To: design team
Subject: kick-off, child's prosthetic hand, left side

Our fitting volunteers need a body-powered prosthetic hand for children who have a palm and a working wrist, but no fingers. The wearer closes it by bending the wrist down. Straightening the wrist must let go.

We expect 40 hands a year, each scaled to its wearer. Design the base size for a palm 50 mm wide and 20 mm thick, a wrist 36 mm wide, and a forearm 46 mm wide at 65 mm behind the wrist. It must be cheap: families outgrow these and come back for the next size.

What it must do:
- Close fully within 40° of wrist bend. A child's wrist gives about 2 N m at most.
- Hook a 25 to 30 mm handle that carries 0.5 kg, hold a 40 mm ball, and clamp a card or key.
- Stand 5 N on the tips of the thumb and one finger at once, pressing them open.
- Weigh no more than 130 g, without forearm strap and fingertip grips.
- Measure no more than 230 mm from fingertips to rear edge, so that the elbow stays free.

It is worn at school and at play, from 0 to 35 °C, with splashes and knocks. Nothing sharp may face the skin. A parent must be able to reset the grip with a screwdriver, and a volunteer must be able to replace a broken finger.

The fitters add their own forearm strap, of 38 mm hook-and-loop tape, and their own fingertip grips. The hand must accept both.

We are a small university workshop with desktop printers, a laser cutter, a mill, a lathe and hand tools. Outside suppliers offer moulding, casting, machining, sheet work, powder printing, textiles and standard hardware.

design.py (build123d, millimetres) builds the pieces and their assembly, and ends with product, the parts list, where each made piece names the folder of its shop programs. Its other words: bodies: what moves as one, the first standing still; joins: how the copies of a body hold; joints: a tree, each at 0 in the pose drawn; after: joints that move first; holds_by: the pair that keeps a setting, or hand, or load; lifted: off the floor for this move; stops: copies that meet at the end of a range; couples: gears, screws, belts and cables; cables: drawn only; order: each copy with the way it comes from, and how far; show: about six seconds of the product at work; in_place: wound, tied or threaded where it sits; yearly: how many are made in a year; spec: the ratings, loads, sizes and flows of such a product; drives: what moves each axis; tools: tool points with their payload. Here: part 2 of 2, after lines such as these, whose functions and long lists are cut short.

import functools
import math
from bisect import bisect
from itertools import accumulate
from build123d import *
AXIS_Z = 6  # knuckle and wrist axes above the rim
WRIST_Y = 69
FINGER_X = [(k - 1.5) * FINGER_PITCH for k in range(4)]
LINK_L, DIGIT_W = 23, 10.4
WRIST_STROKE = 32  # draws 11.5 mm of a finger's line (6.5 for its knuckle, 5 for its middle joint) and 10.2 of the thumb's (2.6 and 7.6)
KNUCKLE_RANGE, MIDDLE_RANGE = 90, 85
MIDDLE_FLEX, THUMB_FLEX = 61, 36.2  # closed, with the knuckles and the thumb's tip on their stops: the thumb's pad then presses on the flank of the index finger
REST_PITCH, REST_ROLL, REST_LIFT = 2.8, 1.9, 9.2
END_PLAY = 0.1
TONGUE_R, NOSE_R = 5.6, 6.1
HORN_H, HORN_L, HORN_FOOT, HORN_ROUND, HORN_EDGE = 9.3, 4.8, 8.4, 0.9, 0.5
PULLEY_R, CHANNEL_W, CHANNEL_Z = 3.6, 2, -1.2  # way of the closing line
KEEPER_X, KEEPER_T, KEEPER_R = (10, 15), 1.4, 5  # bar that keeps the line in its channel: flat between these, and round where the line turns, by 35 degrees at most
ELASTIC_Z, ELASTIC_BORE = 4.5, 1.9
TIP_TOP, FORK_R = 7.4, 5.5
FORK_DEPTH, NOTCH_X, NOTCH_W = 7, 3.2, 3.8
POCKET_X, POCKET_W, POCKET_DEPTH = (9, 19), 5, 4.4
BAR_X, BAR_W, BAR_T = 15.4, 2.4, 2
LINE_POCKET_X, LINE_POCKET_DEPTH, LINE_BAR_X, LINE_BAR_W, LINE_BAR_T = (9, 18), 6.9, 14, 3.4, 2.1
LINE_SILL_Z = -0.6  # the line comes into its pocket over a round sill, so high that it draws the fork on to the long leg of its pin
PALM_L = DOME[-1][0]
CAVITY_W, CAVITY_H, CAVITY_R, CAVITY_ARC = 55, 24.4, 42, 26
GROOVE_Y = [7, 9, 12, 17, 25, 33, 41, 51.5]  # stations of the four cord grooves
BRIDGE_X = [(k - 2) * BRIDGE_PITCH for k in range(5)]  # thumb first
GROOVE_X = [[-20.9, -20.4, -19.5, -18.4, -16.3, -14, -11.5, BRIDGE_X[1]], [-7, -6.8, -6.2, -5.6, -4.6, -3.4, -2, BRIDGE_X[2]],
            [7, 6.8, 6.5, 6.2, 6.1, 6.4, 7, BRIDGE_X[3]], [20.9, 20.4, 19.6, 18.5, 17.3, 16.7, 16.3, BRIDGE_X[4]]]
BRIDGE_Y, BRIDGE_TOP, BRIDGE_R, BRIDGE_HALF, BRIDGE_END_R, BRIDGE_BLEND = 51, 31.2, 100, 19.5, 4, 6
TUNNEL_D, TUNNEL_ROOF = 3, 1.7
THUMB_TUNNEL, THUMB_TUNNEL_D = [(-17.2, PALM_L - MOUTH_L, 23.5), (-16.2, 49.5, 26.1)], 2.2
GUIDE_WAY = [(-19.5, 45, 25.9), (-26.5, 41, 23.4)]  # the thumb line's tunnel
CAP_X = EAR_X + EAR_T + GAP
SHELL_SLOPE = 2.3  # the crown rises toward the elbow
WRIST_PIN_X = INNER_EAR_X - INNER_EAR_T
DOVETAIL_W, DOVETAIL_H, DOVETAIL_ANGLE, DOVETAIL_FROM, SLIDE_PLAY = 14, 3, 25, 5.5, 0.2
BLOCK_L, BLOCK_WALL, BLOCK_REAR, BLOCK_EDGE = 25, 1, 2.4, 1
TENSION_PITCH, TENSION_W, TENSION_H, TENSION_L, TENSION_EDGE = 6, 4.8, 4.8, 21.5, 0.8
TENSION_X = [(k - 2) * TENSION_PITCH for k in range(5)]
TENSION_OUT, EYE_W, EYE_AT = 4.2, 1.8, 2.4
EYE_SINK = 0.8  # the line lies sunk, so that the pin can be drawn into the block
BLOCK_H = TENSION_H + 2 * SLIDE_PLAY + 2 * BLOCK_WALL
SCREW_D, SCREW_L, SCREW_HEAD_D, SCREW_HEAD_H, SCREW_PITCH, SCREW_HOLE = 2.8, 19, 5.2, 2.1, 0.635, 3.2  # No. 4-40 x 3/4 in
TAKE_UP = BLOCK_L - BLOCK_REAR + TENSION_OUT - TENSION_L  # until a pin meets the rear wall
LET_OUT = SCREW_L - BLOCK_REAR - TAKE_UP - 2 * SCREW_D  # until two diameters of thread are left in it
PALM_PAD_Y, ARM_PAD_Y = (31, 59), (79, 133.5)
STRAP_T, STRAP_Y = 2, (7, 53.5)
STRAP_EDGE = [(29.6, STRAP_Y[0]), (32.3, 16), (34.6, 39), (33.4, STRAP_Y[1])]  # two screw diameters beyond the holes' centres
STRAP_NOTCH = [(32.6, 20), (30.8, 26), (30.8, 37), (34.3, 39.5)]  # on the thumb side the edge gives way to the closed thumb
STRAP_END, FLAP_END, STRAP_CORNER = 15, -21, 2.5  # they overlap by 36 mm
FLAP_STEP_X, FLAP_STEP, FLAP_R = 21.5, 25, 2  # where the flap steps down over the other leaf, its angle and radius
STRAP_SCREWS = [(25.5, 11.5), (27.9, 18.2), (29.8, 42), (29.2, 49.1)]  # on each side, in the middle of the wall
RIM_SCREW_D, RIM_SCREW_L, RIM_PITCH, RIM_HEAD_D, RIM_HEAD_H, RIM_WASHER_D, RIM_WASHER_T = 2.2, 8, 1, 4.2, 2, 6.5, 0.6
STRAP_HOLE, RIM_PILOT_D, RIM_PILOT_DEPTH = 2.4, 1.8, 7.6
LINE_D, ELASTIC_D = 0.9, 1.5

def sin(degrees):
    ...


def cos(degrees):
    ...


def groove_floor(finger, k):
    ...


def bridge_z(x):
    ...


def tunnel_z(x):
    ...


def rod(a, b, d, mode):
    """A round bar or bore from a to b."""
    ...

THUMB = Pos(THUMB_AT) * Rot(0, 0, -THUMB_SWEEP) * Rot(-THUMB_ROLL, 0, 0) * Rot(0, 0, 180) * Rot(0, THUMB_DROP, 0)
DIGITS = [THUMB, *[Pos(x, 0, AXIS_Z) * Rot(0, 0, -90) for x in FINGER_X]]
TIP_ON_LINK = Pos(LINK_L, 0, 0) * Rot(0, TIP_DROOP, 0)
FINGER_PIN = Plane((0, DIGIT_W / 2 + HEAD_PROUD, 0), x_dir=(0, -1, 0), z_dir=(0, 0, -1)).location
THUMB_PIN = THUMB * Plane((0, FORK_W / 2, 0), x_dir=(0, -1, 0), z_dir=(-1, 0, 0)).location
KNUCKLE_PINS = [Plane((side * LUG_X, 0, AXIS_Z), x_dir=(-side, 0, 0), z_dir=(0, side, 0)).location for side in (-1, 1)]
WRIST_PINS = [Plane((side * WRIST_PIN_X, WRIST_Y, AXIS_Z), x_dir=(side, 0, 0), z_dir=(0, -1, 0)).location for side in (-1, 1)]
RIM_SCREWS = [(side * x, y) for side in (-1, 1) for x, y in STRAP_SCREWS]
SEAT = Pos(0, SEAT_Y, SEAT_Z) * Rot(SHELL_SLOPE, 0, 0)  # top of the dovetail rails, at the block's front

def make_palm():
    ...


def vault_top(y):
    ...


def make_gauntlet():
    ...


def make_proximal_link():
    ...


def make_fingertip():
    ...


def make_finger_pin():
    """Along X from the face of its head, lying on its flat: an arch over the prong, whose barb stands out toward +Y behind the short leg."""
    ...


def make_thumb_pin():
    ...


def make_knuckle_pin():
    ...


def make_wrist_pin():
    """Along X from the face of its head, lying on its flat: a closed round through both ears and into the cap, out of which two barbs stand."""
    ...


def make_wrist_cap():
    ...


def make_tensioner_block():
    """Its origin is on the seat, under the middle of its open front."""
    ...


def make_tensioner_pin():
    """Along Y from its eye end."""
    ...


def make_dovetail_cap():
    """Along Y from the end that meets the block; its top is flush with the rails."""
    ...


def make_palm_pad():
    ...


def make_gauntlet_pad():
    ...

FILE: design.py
def strap_leaf(side, end, edge):
    """One leaf of the palm strap seen from above: from its screws, on that side of the rim, to its free end."""
    with BuildSketch(mode=Mode.PRIVATE) as leaf:
        Polygon(*[(side * x, y) for x, y in edge], *[(end, y) for y in STRAP_Y[::-1]], align=None)
        fillet(leaf.vertices(), STRAP_CORNER)
        with Locations([(side * x, y) for x, y in STRAP_SCREWS]):
            Circle(STRAP_HOLE / 2, mode=Mode.SUBTRACT)
    return leaf.sketch


def make_palm_strap():
    with BuildPart() as strap:
        extrude(strap_leaf(-1, STRAP_END, [*STRAP_EDGE[:2], *STRAP_NOTCH, STRAP_EDGE[-1]]), STRAP_T)
    return strap.part


FLAP_RAMP = (STRAP_T - (2 * FLAP_R + STRAP_T) * (1 - cos(FLAP_STEP))) / sin(FLAP_STEP)  # the straight between the step's two bends


def make_strap_flap():
    with BuildPart() as flap:
        with BuildSketch(Plane.XZ):
            with BuildLine():
                for z, first, second in ((0, FLAP_R, FLAP_R + STRAP_T), (STRAP_T, FLAP_R + STRAP_T, FLAP_R)):
                    Line((40, z), (FLAP_STEP_X, z))
                    down = JernArc((FLAP_STEP_X, z), (-1, 0), first, FLAP_STEP)
                    ramp = PolarLine(down @ 1, FLAP_RAMP, 180 + FLAP_STEP)
                    level = JernArc(ramp @ 1, ramp % 1, second, -FLAP_STEP)
                    Line(level @ 1, (-40, z - STRAP_T))
                Line((40, 0), (40, STRAP_T))
                Line((-40, -STRAP_T), (-40, 0))
            make_face()
        extrude(amount=-PALM_L)
        extrude(strap_leaf(1, FLAP_END, STRAP_EDGE), 2 * STRAP_T, both=True, mode=Mode.INTERSECT)
    return flap.part


def make_tensioner_screw():
    with BuildPart() as screw:
        with BuildSketch(Plane.XZ):
            with BuildLine():
                r = SCREW_D / 2
                Polyline((0, SCREW_HEAD_H), (0, -SCREW_L), (r - 0.4, -SCREW_L), (r, 0.4 - SCREW_L), (r, 0), (SCREW_HEAD_D / 2, 0))
                TangentArc((0, SCREW_HEAD_H), (SCREW_HEAD_D / 2, 0), tangent=(1, 0))
            make_face()
        revolve(axis=Axis.Z)
        with Locations((0, 0, SCREW_HEAD_H)):
            Box(0.9, SCREW_HEAD_D, 2.2, mode=Mode.SUBTRACT)
    return screw.part


def make_strap_screw():
    """A pan head with a cross recess, on a washer that is part of it."""
    r = RIM_SCREW_D / 2
    with BuildPart() as screw:
        with BuildSketch(Plane.XZ) as half:
            Polygon((0, RIM_HEAD_H), (0, -RIM_SCREW_L), (0.3, -RIM_SCREW_L), (r, r - RIM_SCREW_L), (r, 0), (RIM_WASHER_D / 2, 0), (RIM_WASHER_D / 2, RIM_WASHER_T),
                    (RIM_HEAD_D / 2, RIM_WASHER_T), (RIM_HEAD_D / 2, RIM_HEAD_H), align=None)
            fillet(half.vertices().group_by(Axis.Y)[-1].sort_by(Axis.X)[-1], 0.9)
        revolve(axis=Axis.Z)
        with BuildSketch(Plane.XY.offset(RIM_HEAD_H)):
            for turn in (0, 90):
                Rectangle(RIM_SCREW_D, 0.5, rotation=turn)
        extrude(amount=-r, mode=Mode.SUBTRACT)
    return screw.part


def cord_loop(plane, length, height, radius, d):
    """A closed turn of cord round a bar: the sizes are those of its centre line."""
    with BuildSketch(plane, mode=Mode.PRIVATE) as outline:
        RectangleRounded(length, height, radius)
    path = outline.sketch.face().outer_wire()
    with BuildSketch(Plane(path ^ 0), mode=Mode.PRIVATE) as section:
        Circle(d / 2)
    sweep(section.sketch, path)


def knot(at, d, tail):
    """Two tight turns of cord, and the end that is left standing."""
    with Locations(at):
        Torus(0.72 * d, d / 2, rotation=(25, 60, 0))
        Torus(0.76 * d, 0.47 * d, rotation=(100, -20, 0))
    rod(at, Vector(at) + Vector(tail), 0.96 * d, Mode.ADD)


TIP_KNOT = (BAR_X - 3.3, 0, TIP_TOP + 0.3)
LINE_KNOT = (LINE_BAR_X - LINE_BAR_W / 2 - 1.4, 0, LINE_BAR_T - FORK_R - 0.2)
BRIDGE_KNOT = (0, BRIDGE_Y - 1.9, -0.1)
EYE_KNOT = (0, -1.2, 0.8)
GUIDE_PLANE = Plane(origin=Vector(GUIDE_WAY[0]), x_dir=Vector(GUIDE_WAY[1]) - Vector(GUIDE_WAY[0]), z_dir=(Vector(GUIDE_WAY[1]) - Vector(GUIDE_WAY[0])).cross(Vector(0, 0, 1)))
GUIDE_KNOT = (6, 4.2, 0)


def make_tip_knot():
    """The elastic's end, round the bar on top of the fingertip."""
    with BuildPart() as end:
        cord_loop(Plane.XZ.shift_origin((BAR_X, 0, TIP_TOP - BAR_T / 2)), BAR_W + ELASTIC_D + 0.5, BAR_T + ELASTIC_D + 0.5, 1.4, ELASTIC_D)
        knot(TIP_KNOT, ELASTIC_D, (1.2, -3, 1.2))
    return end.part


def bridge_knot(tail):
    """The elastic's other end, round the bridge; its origin is level with the bridge's top."""
    with BuildPart() as end:
        cord_loop(Plane.YZ.shift_origin((0, (BRIDGE_Y + PALM_L) / 2, -TUNNEL_ROOF / 2)), PALM_L - BRIDGE_Y + ELASTIC_D + 0.5, TUNNEL_ROOF + ELASTIC_D + 0.1, 1.2, ELASTIC_D)
        knot(BRIDGE_KNOT, ELASTIC_D, tail)
    return end.part


def make_bridge_knot():
    return bridge_knot((-5.2, -0.4, -0.6))


def make_outer_knot():
    return bridge_knot((1.4, 0.6, 6.6))


def make_guide_knot():
    """The thumb elastic's end, round the roof of the guide's tunnel."""
    with BuildPart() as end:
        cord_loop(Plane.XY.shift_origin((3.4, 2.6, 0)), 6.8, 4, 1.8, ELASTIC_D)
        knot(GUIDE_KNOT, ELASTIC_D, (2.4, 0.6, 1.8))
    return end.part


def make_eye_knot():
    """The closing line's end, through the eye of its tensioner pin."""
    with BuildPart() as end:
        wall = EYE_AT - EYE_W / 2
        cord_loop(Plane.YZ.shift_origin((0, wall / 2, 0)), wall + LINE_D + 0.1, TENSION_H - 2 * EYE_SINK + LINE_D + 0.1, 0.6, LINE_D)
        knot(EYE_KNOT, LINE_D, (-1.6, -0.8, 1))
    return end.part


def make_line_knot():
    """The closing line's other end, round the bar under the fingertip"""
    with BuildPart() as end:
        cord_loop(Plane.XZ.shift_origin((LINE_BAR_X, 0, LINE_BAR_T / 2 - FORK_R)), LINE_BAR_W + LINE_D + 0.1, LINE_BAR_T + LINE_D + 0.1, 0.6, LINE_D)
        knot(LINE_KNOT, LINE_D, (0, 1.8, -0.6))
    return end.part


REST = Pos(0, 0, REST_LIFT) * Rot(-REST_PITCH, 0, 0) * Rot(0, REST_ROLL, 0)
LINKS = [REST * digit for digit in DIGITS]
TIPS = [link * TIP_ON_LINK for link in LINKS]
ON_SEAT = REST * SEAT
TENSIONERS = [ON_SEAT * Pos(x, -TENSION_OUT, BLOCK_H / 2) for x in TENSION_X]
ON_BRIDGE = [REST * Pos(x, 0, bridge_z(x)) for x in BRIDGE_X[1:]]

if __name__ == "__main__":
    link, fingertip, finger_pin = make_proximal_link(), make_fingertip(), make_finger_pin()
    knuckle_pin, wrist_pin, wrist_cap = make_knuckle_pin(), make_wrist_pin(), make_wrist_cap()
    tensioner_pin, tensioner_screw = make_tensioner_pin(), make_tensioner_screw()
    strap_screw = make_strap_screw()
    tip_knot, inner_knot, eye_knot, line_knot = make_tip_knot(), make_bridge_knot(), make_eye_knot(), make_line_knot()
    assembly = Compound(children=[
        REST * make_gauntlet(),  # Gauntlet-1
        REST * make_palm(),  # Palm-1
        *[place * link for place in LINKS],  # Proximal link
        *[place * fingertip for place in TIPS],  # Fingertip
        *[place * FINGER_PIN * finger_pin for place in TIPS],  # Finger pin
        REST * THUMB_PIN * make_thumb_pin(),  # Thumb pin-1
        *[REST * place * knuckle_pin for place in KNUCKLE_PINS],  # Knuckle pin
        *[REST * place * wrist_pin for place in WRIST_PINS],  # Wrist pin
        *[REST * place * Pos(CAP_X - WRIST_PIN_X, 0, 0) * Plane.YZ.location * wrist_cap for place in WRIST_PINS],  # Wrist cap
        ON_SEAT * make_tensioner_block(),  # Tensioner block-1
        *[place * tensioner_pin for place in TENSIONERS],  # Tensioner pin
        *[place * Pos(0, TENSION_OUT + BLOCK_L, 0) * Rot(-90, 0, 0) * tensioner_screw for place in TENSIONERS],  # Tensioner screw
        ON_SEAT * Pos(0, BLOCK_L + SLIDE_PLAY, 0) * make_dovetail_cap(),  # Dovetail cap-1
        REST * Pos(0, ARM_PAD_Y[0], vault_top(ARM_PAD_Y[0])) * Rot(SHELL_SLOPE, 0, 0) * make_gauntlet_pad(),  # Gauntlet pad-1
        REST * Pos(0, PALM_PAD_Y[0], CAVITY_H) * make_palm_pad(),  # Palm pad-1
        REST * Pos(0, 0, -STRAP_T) * make_palm_strap(),  # Palm strap-1
        REST * Pos(0, 0, -STRAP_T) * make_strap_flap(),  # Strap flap-1
        *[REST * Pos(x, y, -STRAP_T) * Rot(180, 0, 0) * strap_screw for x, y in RIM_SCREWS],  # Strap screw
        *[place * tip_knot for place in TIPS],  # Tip knot
        *[place * inner_knot for place in ON_BRIDGE[:3]],  # Bridge knot
        ON_BRIDGE[3] * make_outer_knot(),  # Outer knot-1
        REST * GUIDE_PLANE.location * make_guide_knot(),  # Guide knot-1
        *[place * eye_knot for place in TENSIONERS],  # Eye knot
        *[place * line_knot for place in TIPS],  # Line knot
    ])


def at(place, *point):
    return [round(v, 3) for v in (place * Pos(*point)).position]


def way(place, *direction):
    return [round(v, 5) for v in ((place * Pos(*direction)).position - place.position).normalized()]


def via(body, place, point, direction):
    return [body, at(place, *point), way(place, *direction)]


def along(body, place, points):
    """Way points on one body, each heading from the one before it to the one after it."""
    points = [Vector(p) for p in points]
    return [via(body, place, p, points[min(k + 1, len(points) - 1)] - points[max(k - 1, 0)]) for k, p in enumerate(points)]


NAMES = ["thumb", "index", "middle", "ring", "little"]
BESIDE = [0, -1, 1, 1, -1]  # where the line lies beside the elastic in their groove


def closing_line(k):
    """From the tensioner over the wrist and the dome, then under both pins to the fingertip."""
    name, x = NAMES[k], BRIDGE_X[k]
    if k:
        tunnel = [(x, y, tunnel_z(x) - 0.85) for y in (PALM_L, BRIDGE_Y - 0.5)]
    else:
        lift = Vector(0, 0, (THUMB_TUNNEL_D - LINE_D) / 2 - END_PLAY)
        tunnel = [Vector(THUMB_TUNNEL[0]) + lift, Vector(THUMB_TUNNEL[1]) - lift]
    points = [via(f"{name} tensioner", TENSIONERS[k], EYE_KNOT, Vector(tunnel[0]) - (SEAT * Pos(TENSION_X[k], -TENSION_OUT, BLOCK_H / 2) * Pos(EYE_KNOT)).position),
              *[via("palm", REST, point, (0, -1, 0)) for point in tunnel]]
    if k:
        beside = BESIDE[k]
        groove = [(GROOVE_X[k - 1][j] + beside, GROOVE_Y[j], groove_floor(k - 1, j) + lift) for j, lift in ((6, 1.2), (5, 2), (4, 2.3), (3, 2.3), (2, 2.2))]
        points += along("palm", REST, [*groove, (GROOVE_X[k - 1][1] + beside, 8, groove_floor(k - 1, 1) + 0.8), (FINGER_X[k - 1], 6.3, 14)])
    else:
        points += along("palm", REST, [(-17.2, 47.4, 25.8), (-20.5, 44.4, 24.9), (-25, 41.8, 23.1), (-28.2, 40.2, 19.8), (THUMB * Pos(-6.4, 0, 8)).position])
    return [*points, via("palm", LINKS[k], (-5.5, 0, 2), (0.1, 0, -1)),
            via(f"{name} link", LINKS[k], (0, 0, -PULLEY_R - 0.55), (1, 0, 0)),
            *[via(f"{name} link", LINKS[k], (x, 0, KEEPER_T - TONGUE_R + 0.55), (1, 0, 0)) for x in KEEPER_X],
            via(f"{name} link", LINKS[k], (LINK_L - 4, 0, -PULLEY_R - 0.5), (1, 0, -0.05)),
            via(f"{name} tip", TIPS[k], (FORK_DEPTH + 0.6, 0, LINE_SILL_Z + 0.5), (1, 0, 0.5)), via(f"{name} tip", TIPS[k], LINE_KNOT, (1, 0, -2))]


def elastic(k):
    """From the bridge or the guide, under the knuckle bar and above both pins to the fingertip."""
    name = NAMES[k]
    if k:
        groove = [(GROOVE_X[k - 1][j] - BESIDE[k] / 4, GROOVE_Y[j], groove_floor(k - 1, j) + lift) for j, lift in ((6, 3.2), (5, 2.5), (4, 2.3), (3, 2.3), (2, 2.3))]
        points = along("palm", REST, [(BRIDGE_X[k], BRIDGE_KNOT[1], bridge_z(BRIDGE_X[k]) + BRIDGE_KNOT[2]), *groove, (GROOVE_X[k - 1][0], 7, groove_floor(k - 1, 1) + 0.6), (FINGER_X[k - 1], 4.8, 13.8)])
    else:
        points = along("palm", REST, [(GUIDE_PLANE.location * Pos(GUIDE_KNOT)).position, (-28.2, 40.2, 22.6), (-31.2, 38.6, 17)])
    return [*points, via("palm", LINKS[k], (-1, 0, ELASTIC_Z + 0.1), (1, 0, -0.1)),
            via(f"{name} link", LINKS[k], (HORN_L, 0, ELASTIC_Z), (1, 0, 0)), via(f"{name} link", LINKS[k], (LINK_L + 4, 0, ELASTIC_Z), (1, 0, 0)),
            via(f"{name} tip", TIPS[k], (POCKET_X[0] - 0.5, 0, ELASTIC_Z + 0.6), (1, 0, 0.1)), via(f"{name} tip", TIPS[k], TIP_KNOT, (1, 0, 1.2))]


def copies(name, count):
    return [f"{name}-{k + 1}" for k in range(count)]


def digit_steps(k):
    n = k + 1
    return {"group": NAMES[k], "steps": [
        {"put": [f"Proximal link-{n}"]},
        {"put": [f"Fingertip-{n}"], "from": way(LINKS[k], 1, 0, 0), "travel": 15},
        {"put": [f"Finger pin-{n}"], "from": way(LINKS[k], 0, 1, 0), "travel": 14}]}


FORWARD, BACK = way(ON_SEAT, 0, -1, 0), way(ON_SEAT, 0, 1, 0)
DOWN, LEFT, RIGHT = way(REST, 0, 0, -1), way(REST, -1, 0, 0), way(REST, 1, 0, 0)
CLOSED = [(THUMB_FLEX, MIDDLE_RANGE), *[(KNUCKLE_RANGE, MIDDLE_FLEX)] * 4]
SCREW_TURN = [travel / SCREW_PITCH * 360 for travel in (-LET_OUT, TAKE_UP)]
KNUCKLES = ["thumb base", *[f"{name} knuckle" for name in NAMES[1:]]]
MIDDLES = ["thumb tip joint", *[f"{name} middle joint" for name in NAMES[1:]]]
RED, BLUE = "#d2201e plastic", "#1c44d8 plastic"
PRINTED = {"Palm": RED, "Gauntlet": RED, "Proximal link": BLUE, "Fingertip": RED, "Finger pin": BLUE, "Thumb pin": BLUE, "Knuckle pin": BLUE,
           "Wrist pin": BLUE, "Wrist cap": RED, "Tensioner block": RED, "Tensioner pin": BLUE, "Dovetail cap": BLUE}
ELASTIC_END = {"material": "rubber", "finish": "black rubber", "flexible": True, "grams": 0.1}
LINE_END = {"material": "HDPE", "finish": "#c4cbe6 plastic", "flexible": True, "grams": 0.02}

product = {
    "name": "Left",
    "yearly": 40,
    # The wearer's forearm strap and the fingertip grips are added at the fitting.
    "pieces": {
        **{name: {"folder": name.lower().replace(" ", "_"), "material": "PLA", "finish": colour} for name, colour in PRINTED.items()},
        "Gauntlet pad": {"folder": "gauntlet_pad", "material": "foam", "finish": "white foam"},
        "Palm pad": {"folder": "palm_pad", "material": "foam", "finish": "white foam"},
        "Palm strap": {"folder": "palm_strap", "material": "fabric", "finish": "black fabric"},  # double-sided hook-and-loop
        "Strap flap": {"folder": "strap_flap", "material": "fabric", "finish": "black fabric"},
        "Tensioner screw": {"bought": "round-head machine screw No. 4-40 x 3/4 in", "material": "stainless steel 304", "finish": "steel", "grams": 1,
                            "threads": [{"male": True, "d": SCREW_D, "pitch": -SCREW_PITCH, "from": [0, 0, 0], "to": [0, 0, -SCREW_L]}]},
        "Strap screw": {"bought": "washer-head tapping screw for plastics 2.2 x 8, washer 6.5", "material": "stainless steel 304", "finish": "steel", "grams": 0.45,
                        "threads": [{"male": True, "d": RIM_SCREW_D, "pitch": -RIM_PITCH, "from": [0, 0, 0], "to": [0, 0, -RIM_SCREW_L]}]},
        "Tip knot": {"bought": "braided elastic cord 1.5 mm, end knotted at a fingertip", **ELASTIC_END},
        "Bridge knot": {"bought": "braided elastic cord 1.5 mm, end knotted at the bridge", **ELASTIC_END},
        "Outer knot": {"bought": "braided elastic cord 1.5 mm, end knotted at the bridge's end", **ELASTIC_END},
        "Guide knot": {"bought": "braided elastic cord 1.5 mm, end knotted at the guide", **ELASTIC_END},
        "Eye knot": {"bought": "braided UHMWPE twine 0.9 mm (low-stretch fishing line), end knotted at a tensioner pin", **LINE_END},
        "Line knot": {"bought": "braided UHMWPE twine 0.9 mm (low-stretch fishing line), end knotted at a fingertip", **LINE_END},
    },
    "bodies": {
        "gauntlet": ["Gauntlet-1"],
        "palm": ["Palm-1", "Thumb pin-1", *copies("Knuckle pin", 2), "Palm pad-1", "Palm strap-1", "Strap flap-1", *copies("Strap screw", len(RIM_SCREWS)),
                 *copies("Bridge knot", 3), "Outer knot-1", "Guide knot-1"],
        **{f"{name} link": [f"Proximal link-{n}"] for n, name in enumerate(NAMES, 1)},
        **{f"{name} tip": [f"Fingertip-{n}", f"Finger pin-{n}", f"Tip knot-{n}", f"Line knot-{n}"] for n, name in enumerate(NAMES, 1)},
        **{f"{name} tensioner": [f"Tensioner pin-{n}", f"Eye knot-{n}"] for n, name in enumerate(NAMES, 1)},
        **{f"{name} screw": [f"Tensioner screw-{n}"] for n, name in enumerate(NAMES, 1)},
    },

    "joins": [
        *[[f"Finger pin-{n}", f"Fingertip-{n}", "snap"] for n in range(1, 6)],
        *[[pin, "Palm-1", "snap"] for pin in ("Thumb pin-1", *copies("Knuckle pin", 2))],
        *[[f"Wrist cap-{n}", f"Wrist pin-{n}", "snap"] for n in (1, 2)],
        ["Dovetail cap-1", "Gauntlet-1", "snap"],
        ["Gauntlet pad-1", "Gauntlet-1", "glue"], ["Palm pad-1", "Palm-1", "glue"],  # self-adhesive
        *[[f"{end}-{n}", f"Fingertip-{n}", "tie"] for end in ("Tip knot", "Line knot") for n in range(1, 6)],
        *[[f"Eye knot-{n}", f"Tensioner pin-{n}", "tie"] for n in range(1, 6)],
        *[[end, "Palm-1", "tie"] for end in (*copies("Bridge knot", 3), "Outer knot-1", "Guide knot-1")],
    ],
    "joints": [
        # The wrist also bends back by 45 degrees, which only slackens the lines; the range is its closing stroke
        {"name": "wrist", "type": "hinge", "on": "gauntlet", "moves": "palm", "at": at(REST, 0, WRIST_Y, AXIS_Z), "axis": RIGHT, "range": [0, WRIST_STROKE], "holds_by": "hand", "lifted": True},
        *[{"name": KNUCKLES[k], "type": "hinge", "on": "palm", "moves": f"{name} link", "at": at(LINKS[k], 0, 0, 0), "axis": way(LINKS[k], 0, 1, 0), "range": [0, KNUCKLE_RANGE]}
          for k, name in enumerate(NAMES)],
        *[{"name": MIDDLES[k], "type": "hinge", "on": f"{name} link", "moves": f"{name} tip", "at": at(TIPS[k], 0, 0, 0), "axis": way(TIPS[k], 0, 1, 0), "range": [0, MIDDLE_RANGE]}
          for k, name in enumerate(NAMES)],
        # Settings. The line holds each screw's head on the block, so that its pin moves as it turns, and the thread that
        # it has cut keeps the setting. Here the screw turns in its pin, and the two then slide to the wall
        *[{"name": f"{name} take-up", "type": "slide", "on": "gauntlet", "moves": f"{name} tensioner", "at": at(place, 0, 0, 0), "axis": BACK,
           "range": [-LET_OUT, TAKE_UP], "holds_by": "load", "after": {f"{name} tension screw": SCREW_TURN[0]}} for name, place in zip(NAMES, TENSIONERS)],
        *[{"name": f"{name} tension screw", "type": "screw", "on": f"{name} tensioner", "moves": f"{name} screw", "at": at(place, 0, TENSION_L, 0), "axis": FORWARD,
           "pitch": SCREW_PITCH, "range": SCREW_TURN, "after": {f"{name} take-up": TAKE_UP}} for name, place in zip(NAMES, TENSIONERS)],
    ],
    "stops": [
        {"joint": "wrist", "at": WRIST_STROKE, "between": ["Fingertip-1", "Fingertip-2"]},
        *[{"joint": KNUCKLES[k], "at": 0, "between": [f"Proximal link-{k + 1}", "Palm-1"]} for k in range(5)],
        *[{"joint": KNUCKLES[k], "at": KNUCKLE_RANGE, "between": [f"Proximal link-{k + 1}", "Palm-1"]} for k in range(5)],
        *[{"joint": MIDDLES[k], "at": 0, "between": [f"Fingertip-{k + 1}", f"Proximal link-{k + 1}"]} for k in range(5)],
    ],
    "couples": [
        # All five lines are tied taut, and each closes both joints of its digit: the knuckle leads, until its link meets its stop
        # or what is gripped, and the middle joint follows. So the thumb swings in with the fingers, has turned 60 to 75 degrees
        # when they meet a ball of 40 to 30 mm, and comes up behind a handle of 25 to 30 mm that lies under the knuckles.
        # In the empty hand its pad lands on the flank of the index finger at 19 degrees of wrist. That doesn't stall the wrist:
        # the line has the same lever at both of the thumb's joints, so its tip curls and its base gives way, and the pad rides
        # up the flank as the fingers close. With the tip on its stop the thumb is rigid, and clamps a card or a key there.
        *[{"follows": joints[k], "drive": "wrist", "ratio": CLOSED[k][j] / WRIST_STROKE, "cable": True} for j, joints in enumerate((KNUCKLES, MIDDLES)) for k in range(5)],
    ],
    # No supply, motor or sensor: the wrist draws five closing lines, and five elastics open the digits again.
    "cables": [
        *[{"d": LINE_D, "finish": "#c4cbe6 plastic", "through": closing_line(k)} for k in range(5)],
        *[{"d": ELASTIC_D, "finish": "black rubber", "through": elastic(k)} for k in range(5)],
    ],
    "order": [
        {"put": ["Palm-1"]},
        *[step for k in range(1, 5) for step in (digit_steps(k), {"put": [f"@{NAMES[k]}"], "from": way(LINKS[k], 1, 0, 0), "travel": 15})],
        {"put": ["Knuckle pin-1"], "from": LEFT, "travel": 32},
        {"put": ["Knuckle pin-2"], "from": RIGHT, "travel": 32},
        digit_steps(0),
        {"put": ["@thumb"], "from": way(LINKS[0], 1, 0, 0), "travel": 15},
        {"put": ["Thumb pin-1"], "from": way(LINKS[0], 0, 1, 0), "travel": 18},
        {"put": ["Gauntlet-1"], "from": way(REST, 0, 1, 0), "travel": 20},
        {"put": ["Wrist pin-1"], "from": RIGHT, "travel": 15},
        {"put": ["Wrist cap-1"], "from": LEFT, "travel": 10},
        {"put": ["Wrist pin-2"], "from": LEFT, "travel": 15},
        {"put": ["Wrist cap-2"], "from": RIGHT, "travel": 10},
        {"group": "tensioner", "steps": [
            {"put": ["Tensioner block-1"]},
            *[{"put": [pin], "from": FORWARD, "travel": 22} for pin in copies("Tensioner pin", 5)],
            *[{"put": [screw], "from": BACK, "travel": 22} for screw in copies("Tensioner screw", 5)]]},
        {"put": ["@tensioner"], "from": BACK, "travel": 55},
        {"put": ["Dovetail cap-1"], "from": BACK, "travel": 25},
        {"put": [*copies("Tip knot", 5), *copies("Bridge knot", 3), "Outer knot-1", "Guide knot-1"], "in_place": "tied"},
        {"put": [*copies("Line knot", 5), *copies("Eye knot", 5)], "in_place": "tied"},
        {"put": ["Palm pad-1"], "from": DOWN, "travel": 30},
        {"put": ["Gauntlet pad-1"], "from": DOWN, "travel": 30},
        {"put": ["Palm strap-1"], "from": DOWN, "travel": 10},
        {"put": copies("Strap screw", len(RIM_SCREWS))[:len(STRAP_SCREWS)], "from": DOWN, "travel": 14},
        {"put": ["Strap flap-1"], "from": DOWN, "travel": 10},
        {"put": copies("Strap screw", len(RIM_SCREWS))[len(STRAP_SCREWS):], "from": DOWN, "travel": 14},
    ],
    "show": [{"move": {"wrist": WRIST_STROKE}, "seconds": 1.8}, {"move": {"wrist": 0}, "seconds": 1.4},
             {"move": {"wrist": WRIST_STROKE}, "seconds": 1.4}, {"move": {"wrist": 0}, "seconds": 1.4}],
    "drives": [],  # body-powered
    "tools": [{"on": "Palm-1", "at": at(REST, 0, 15, -12), "payload_kg": 0.5}],
    "spec": {
        "grams": 105,
        "loads": [{"on": f"Fingertip-{n}", "newtons": 5, "way": way(TIPS[n - 1], 0, 0, 1), "at": at(TIPS[n - 1], 30, 0, -11)} for n in (1, 2)],
    },
}
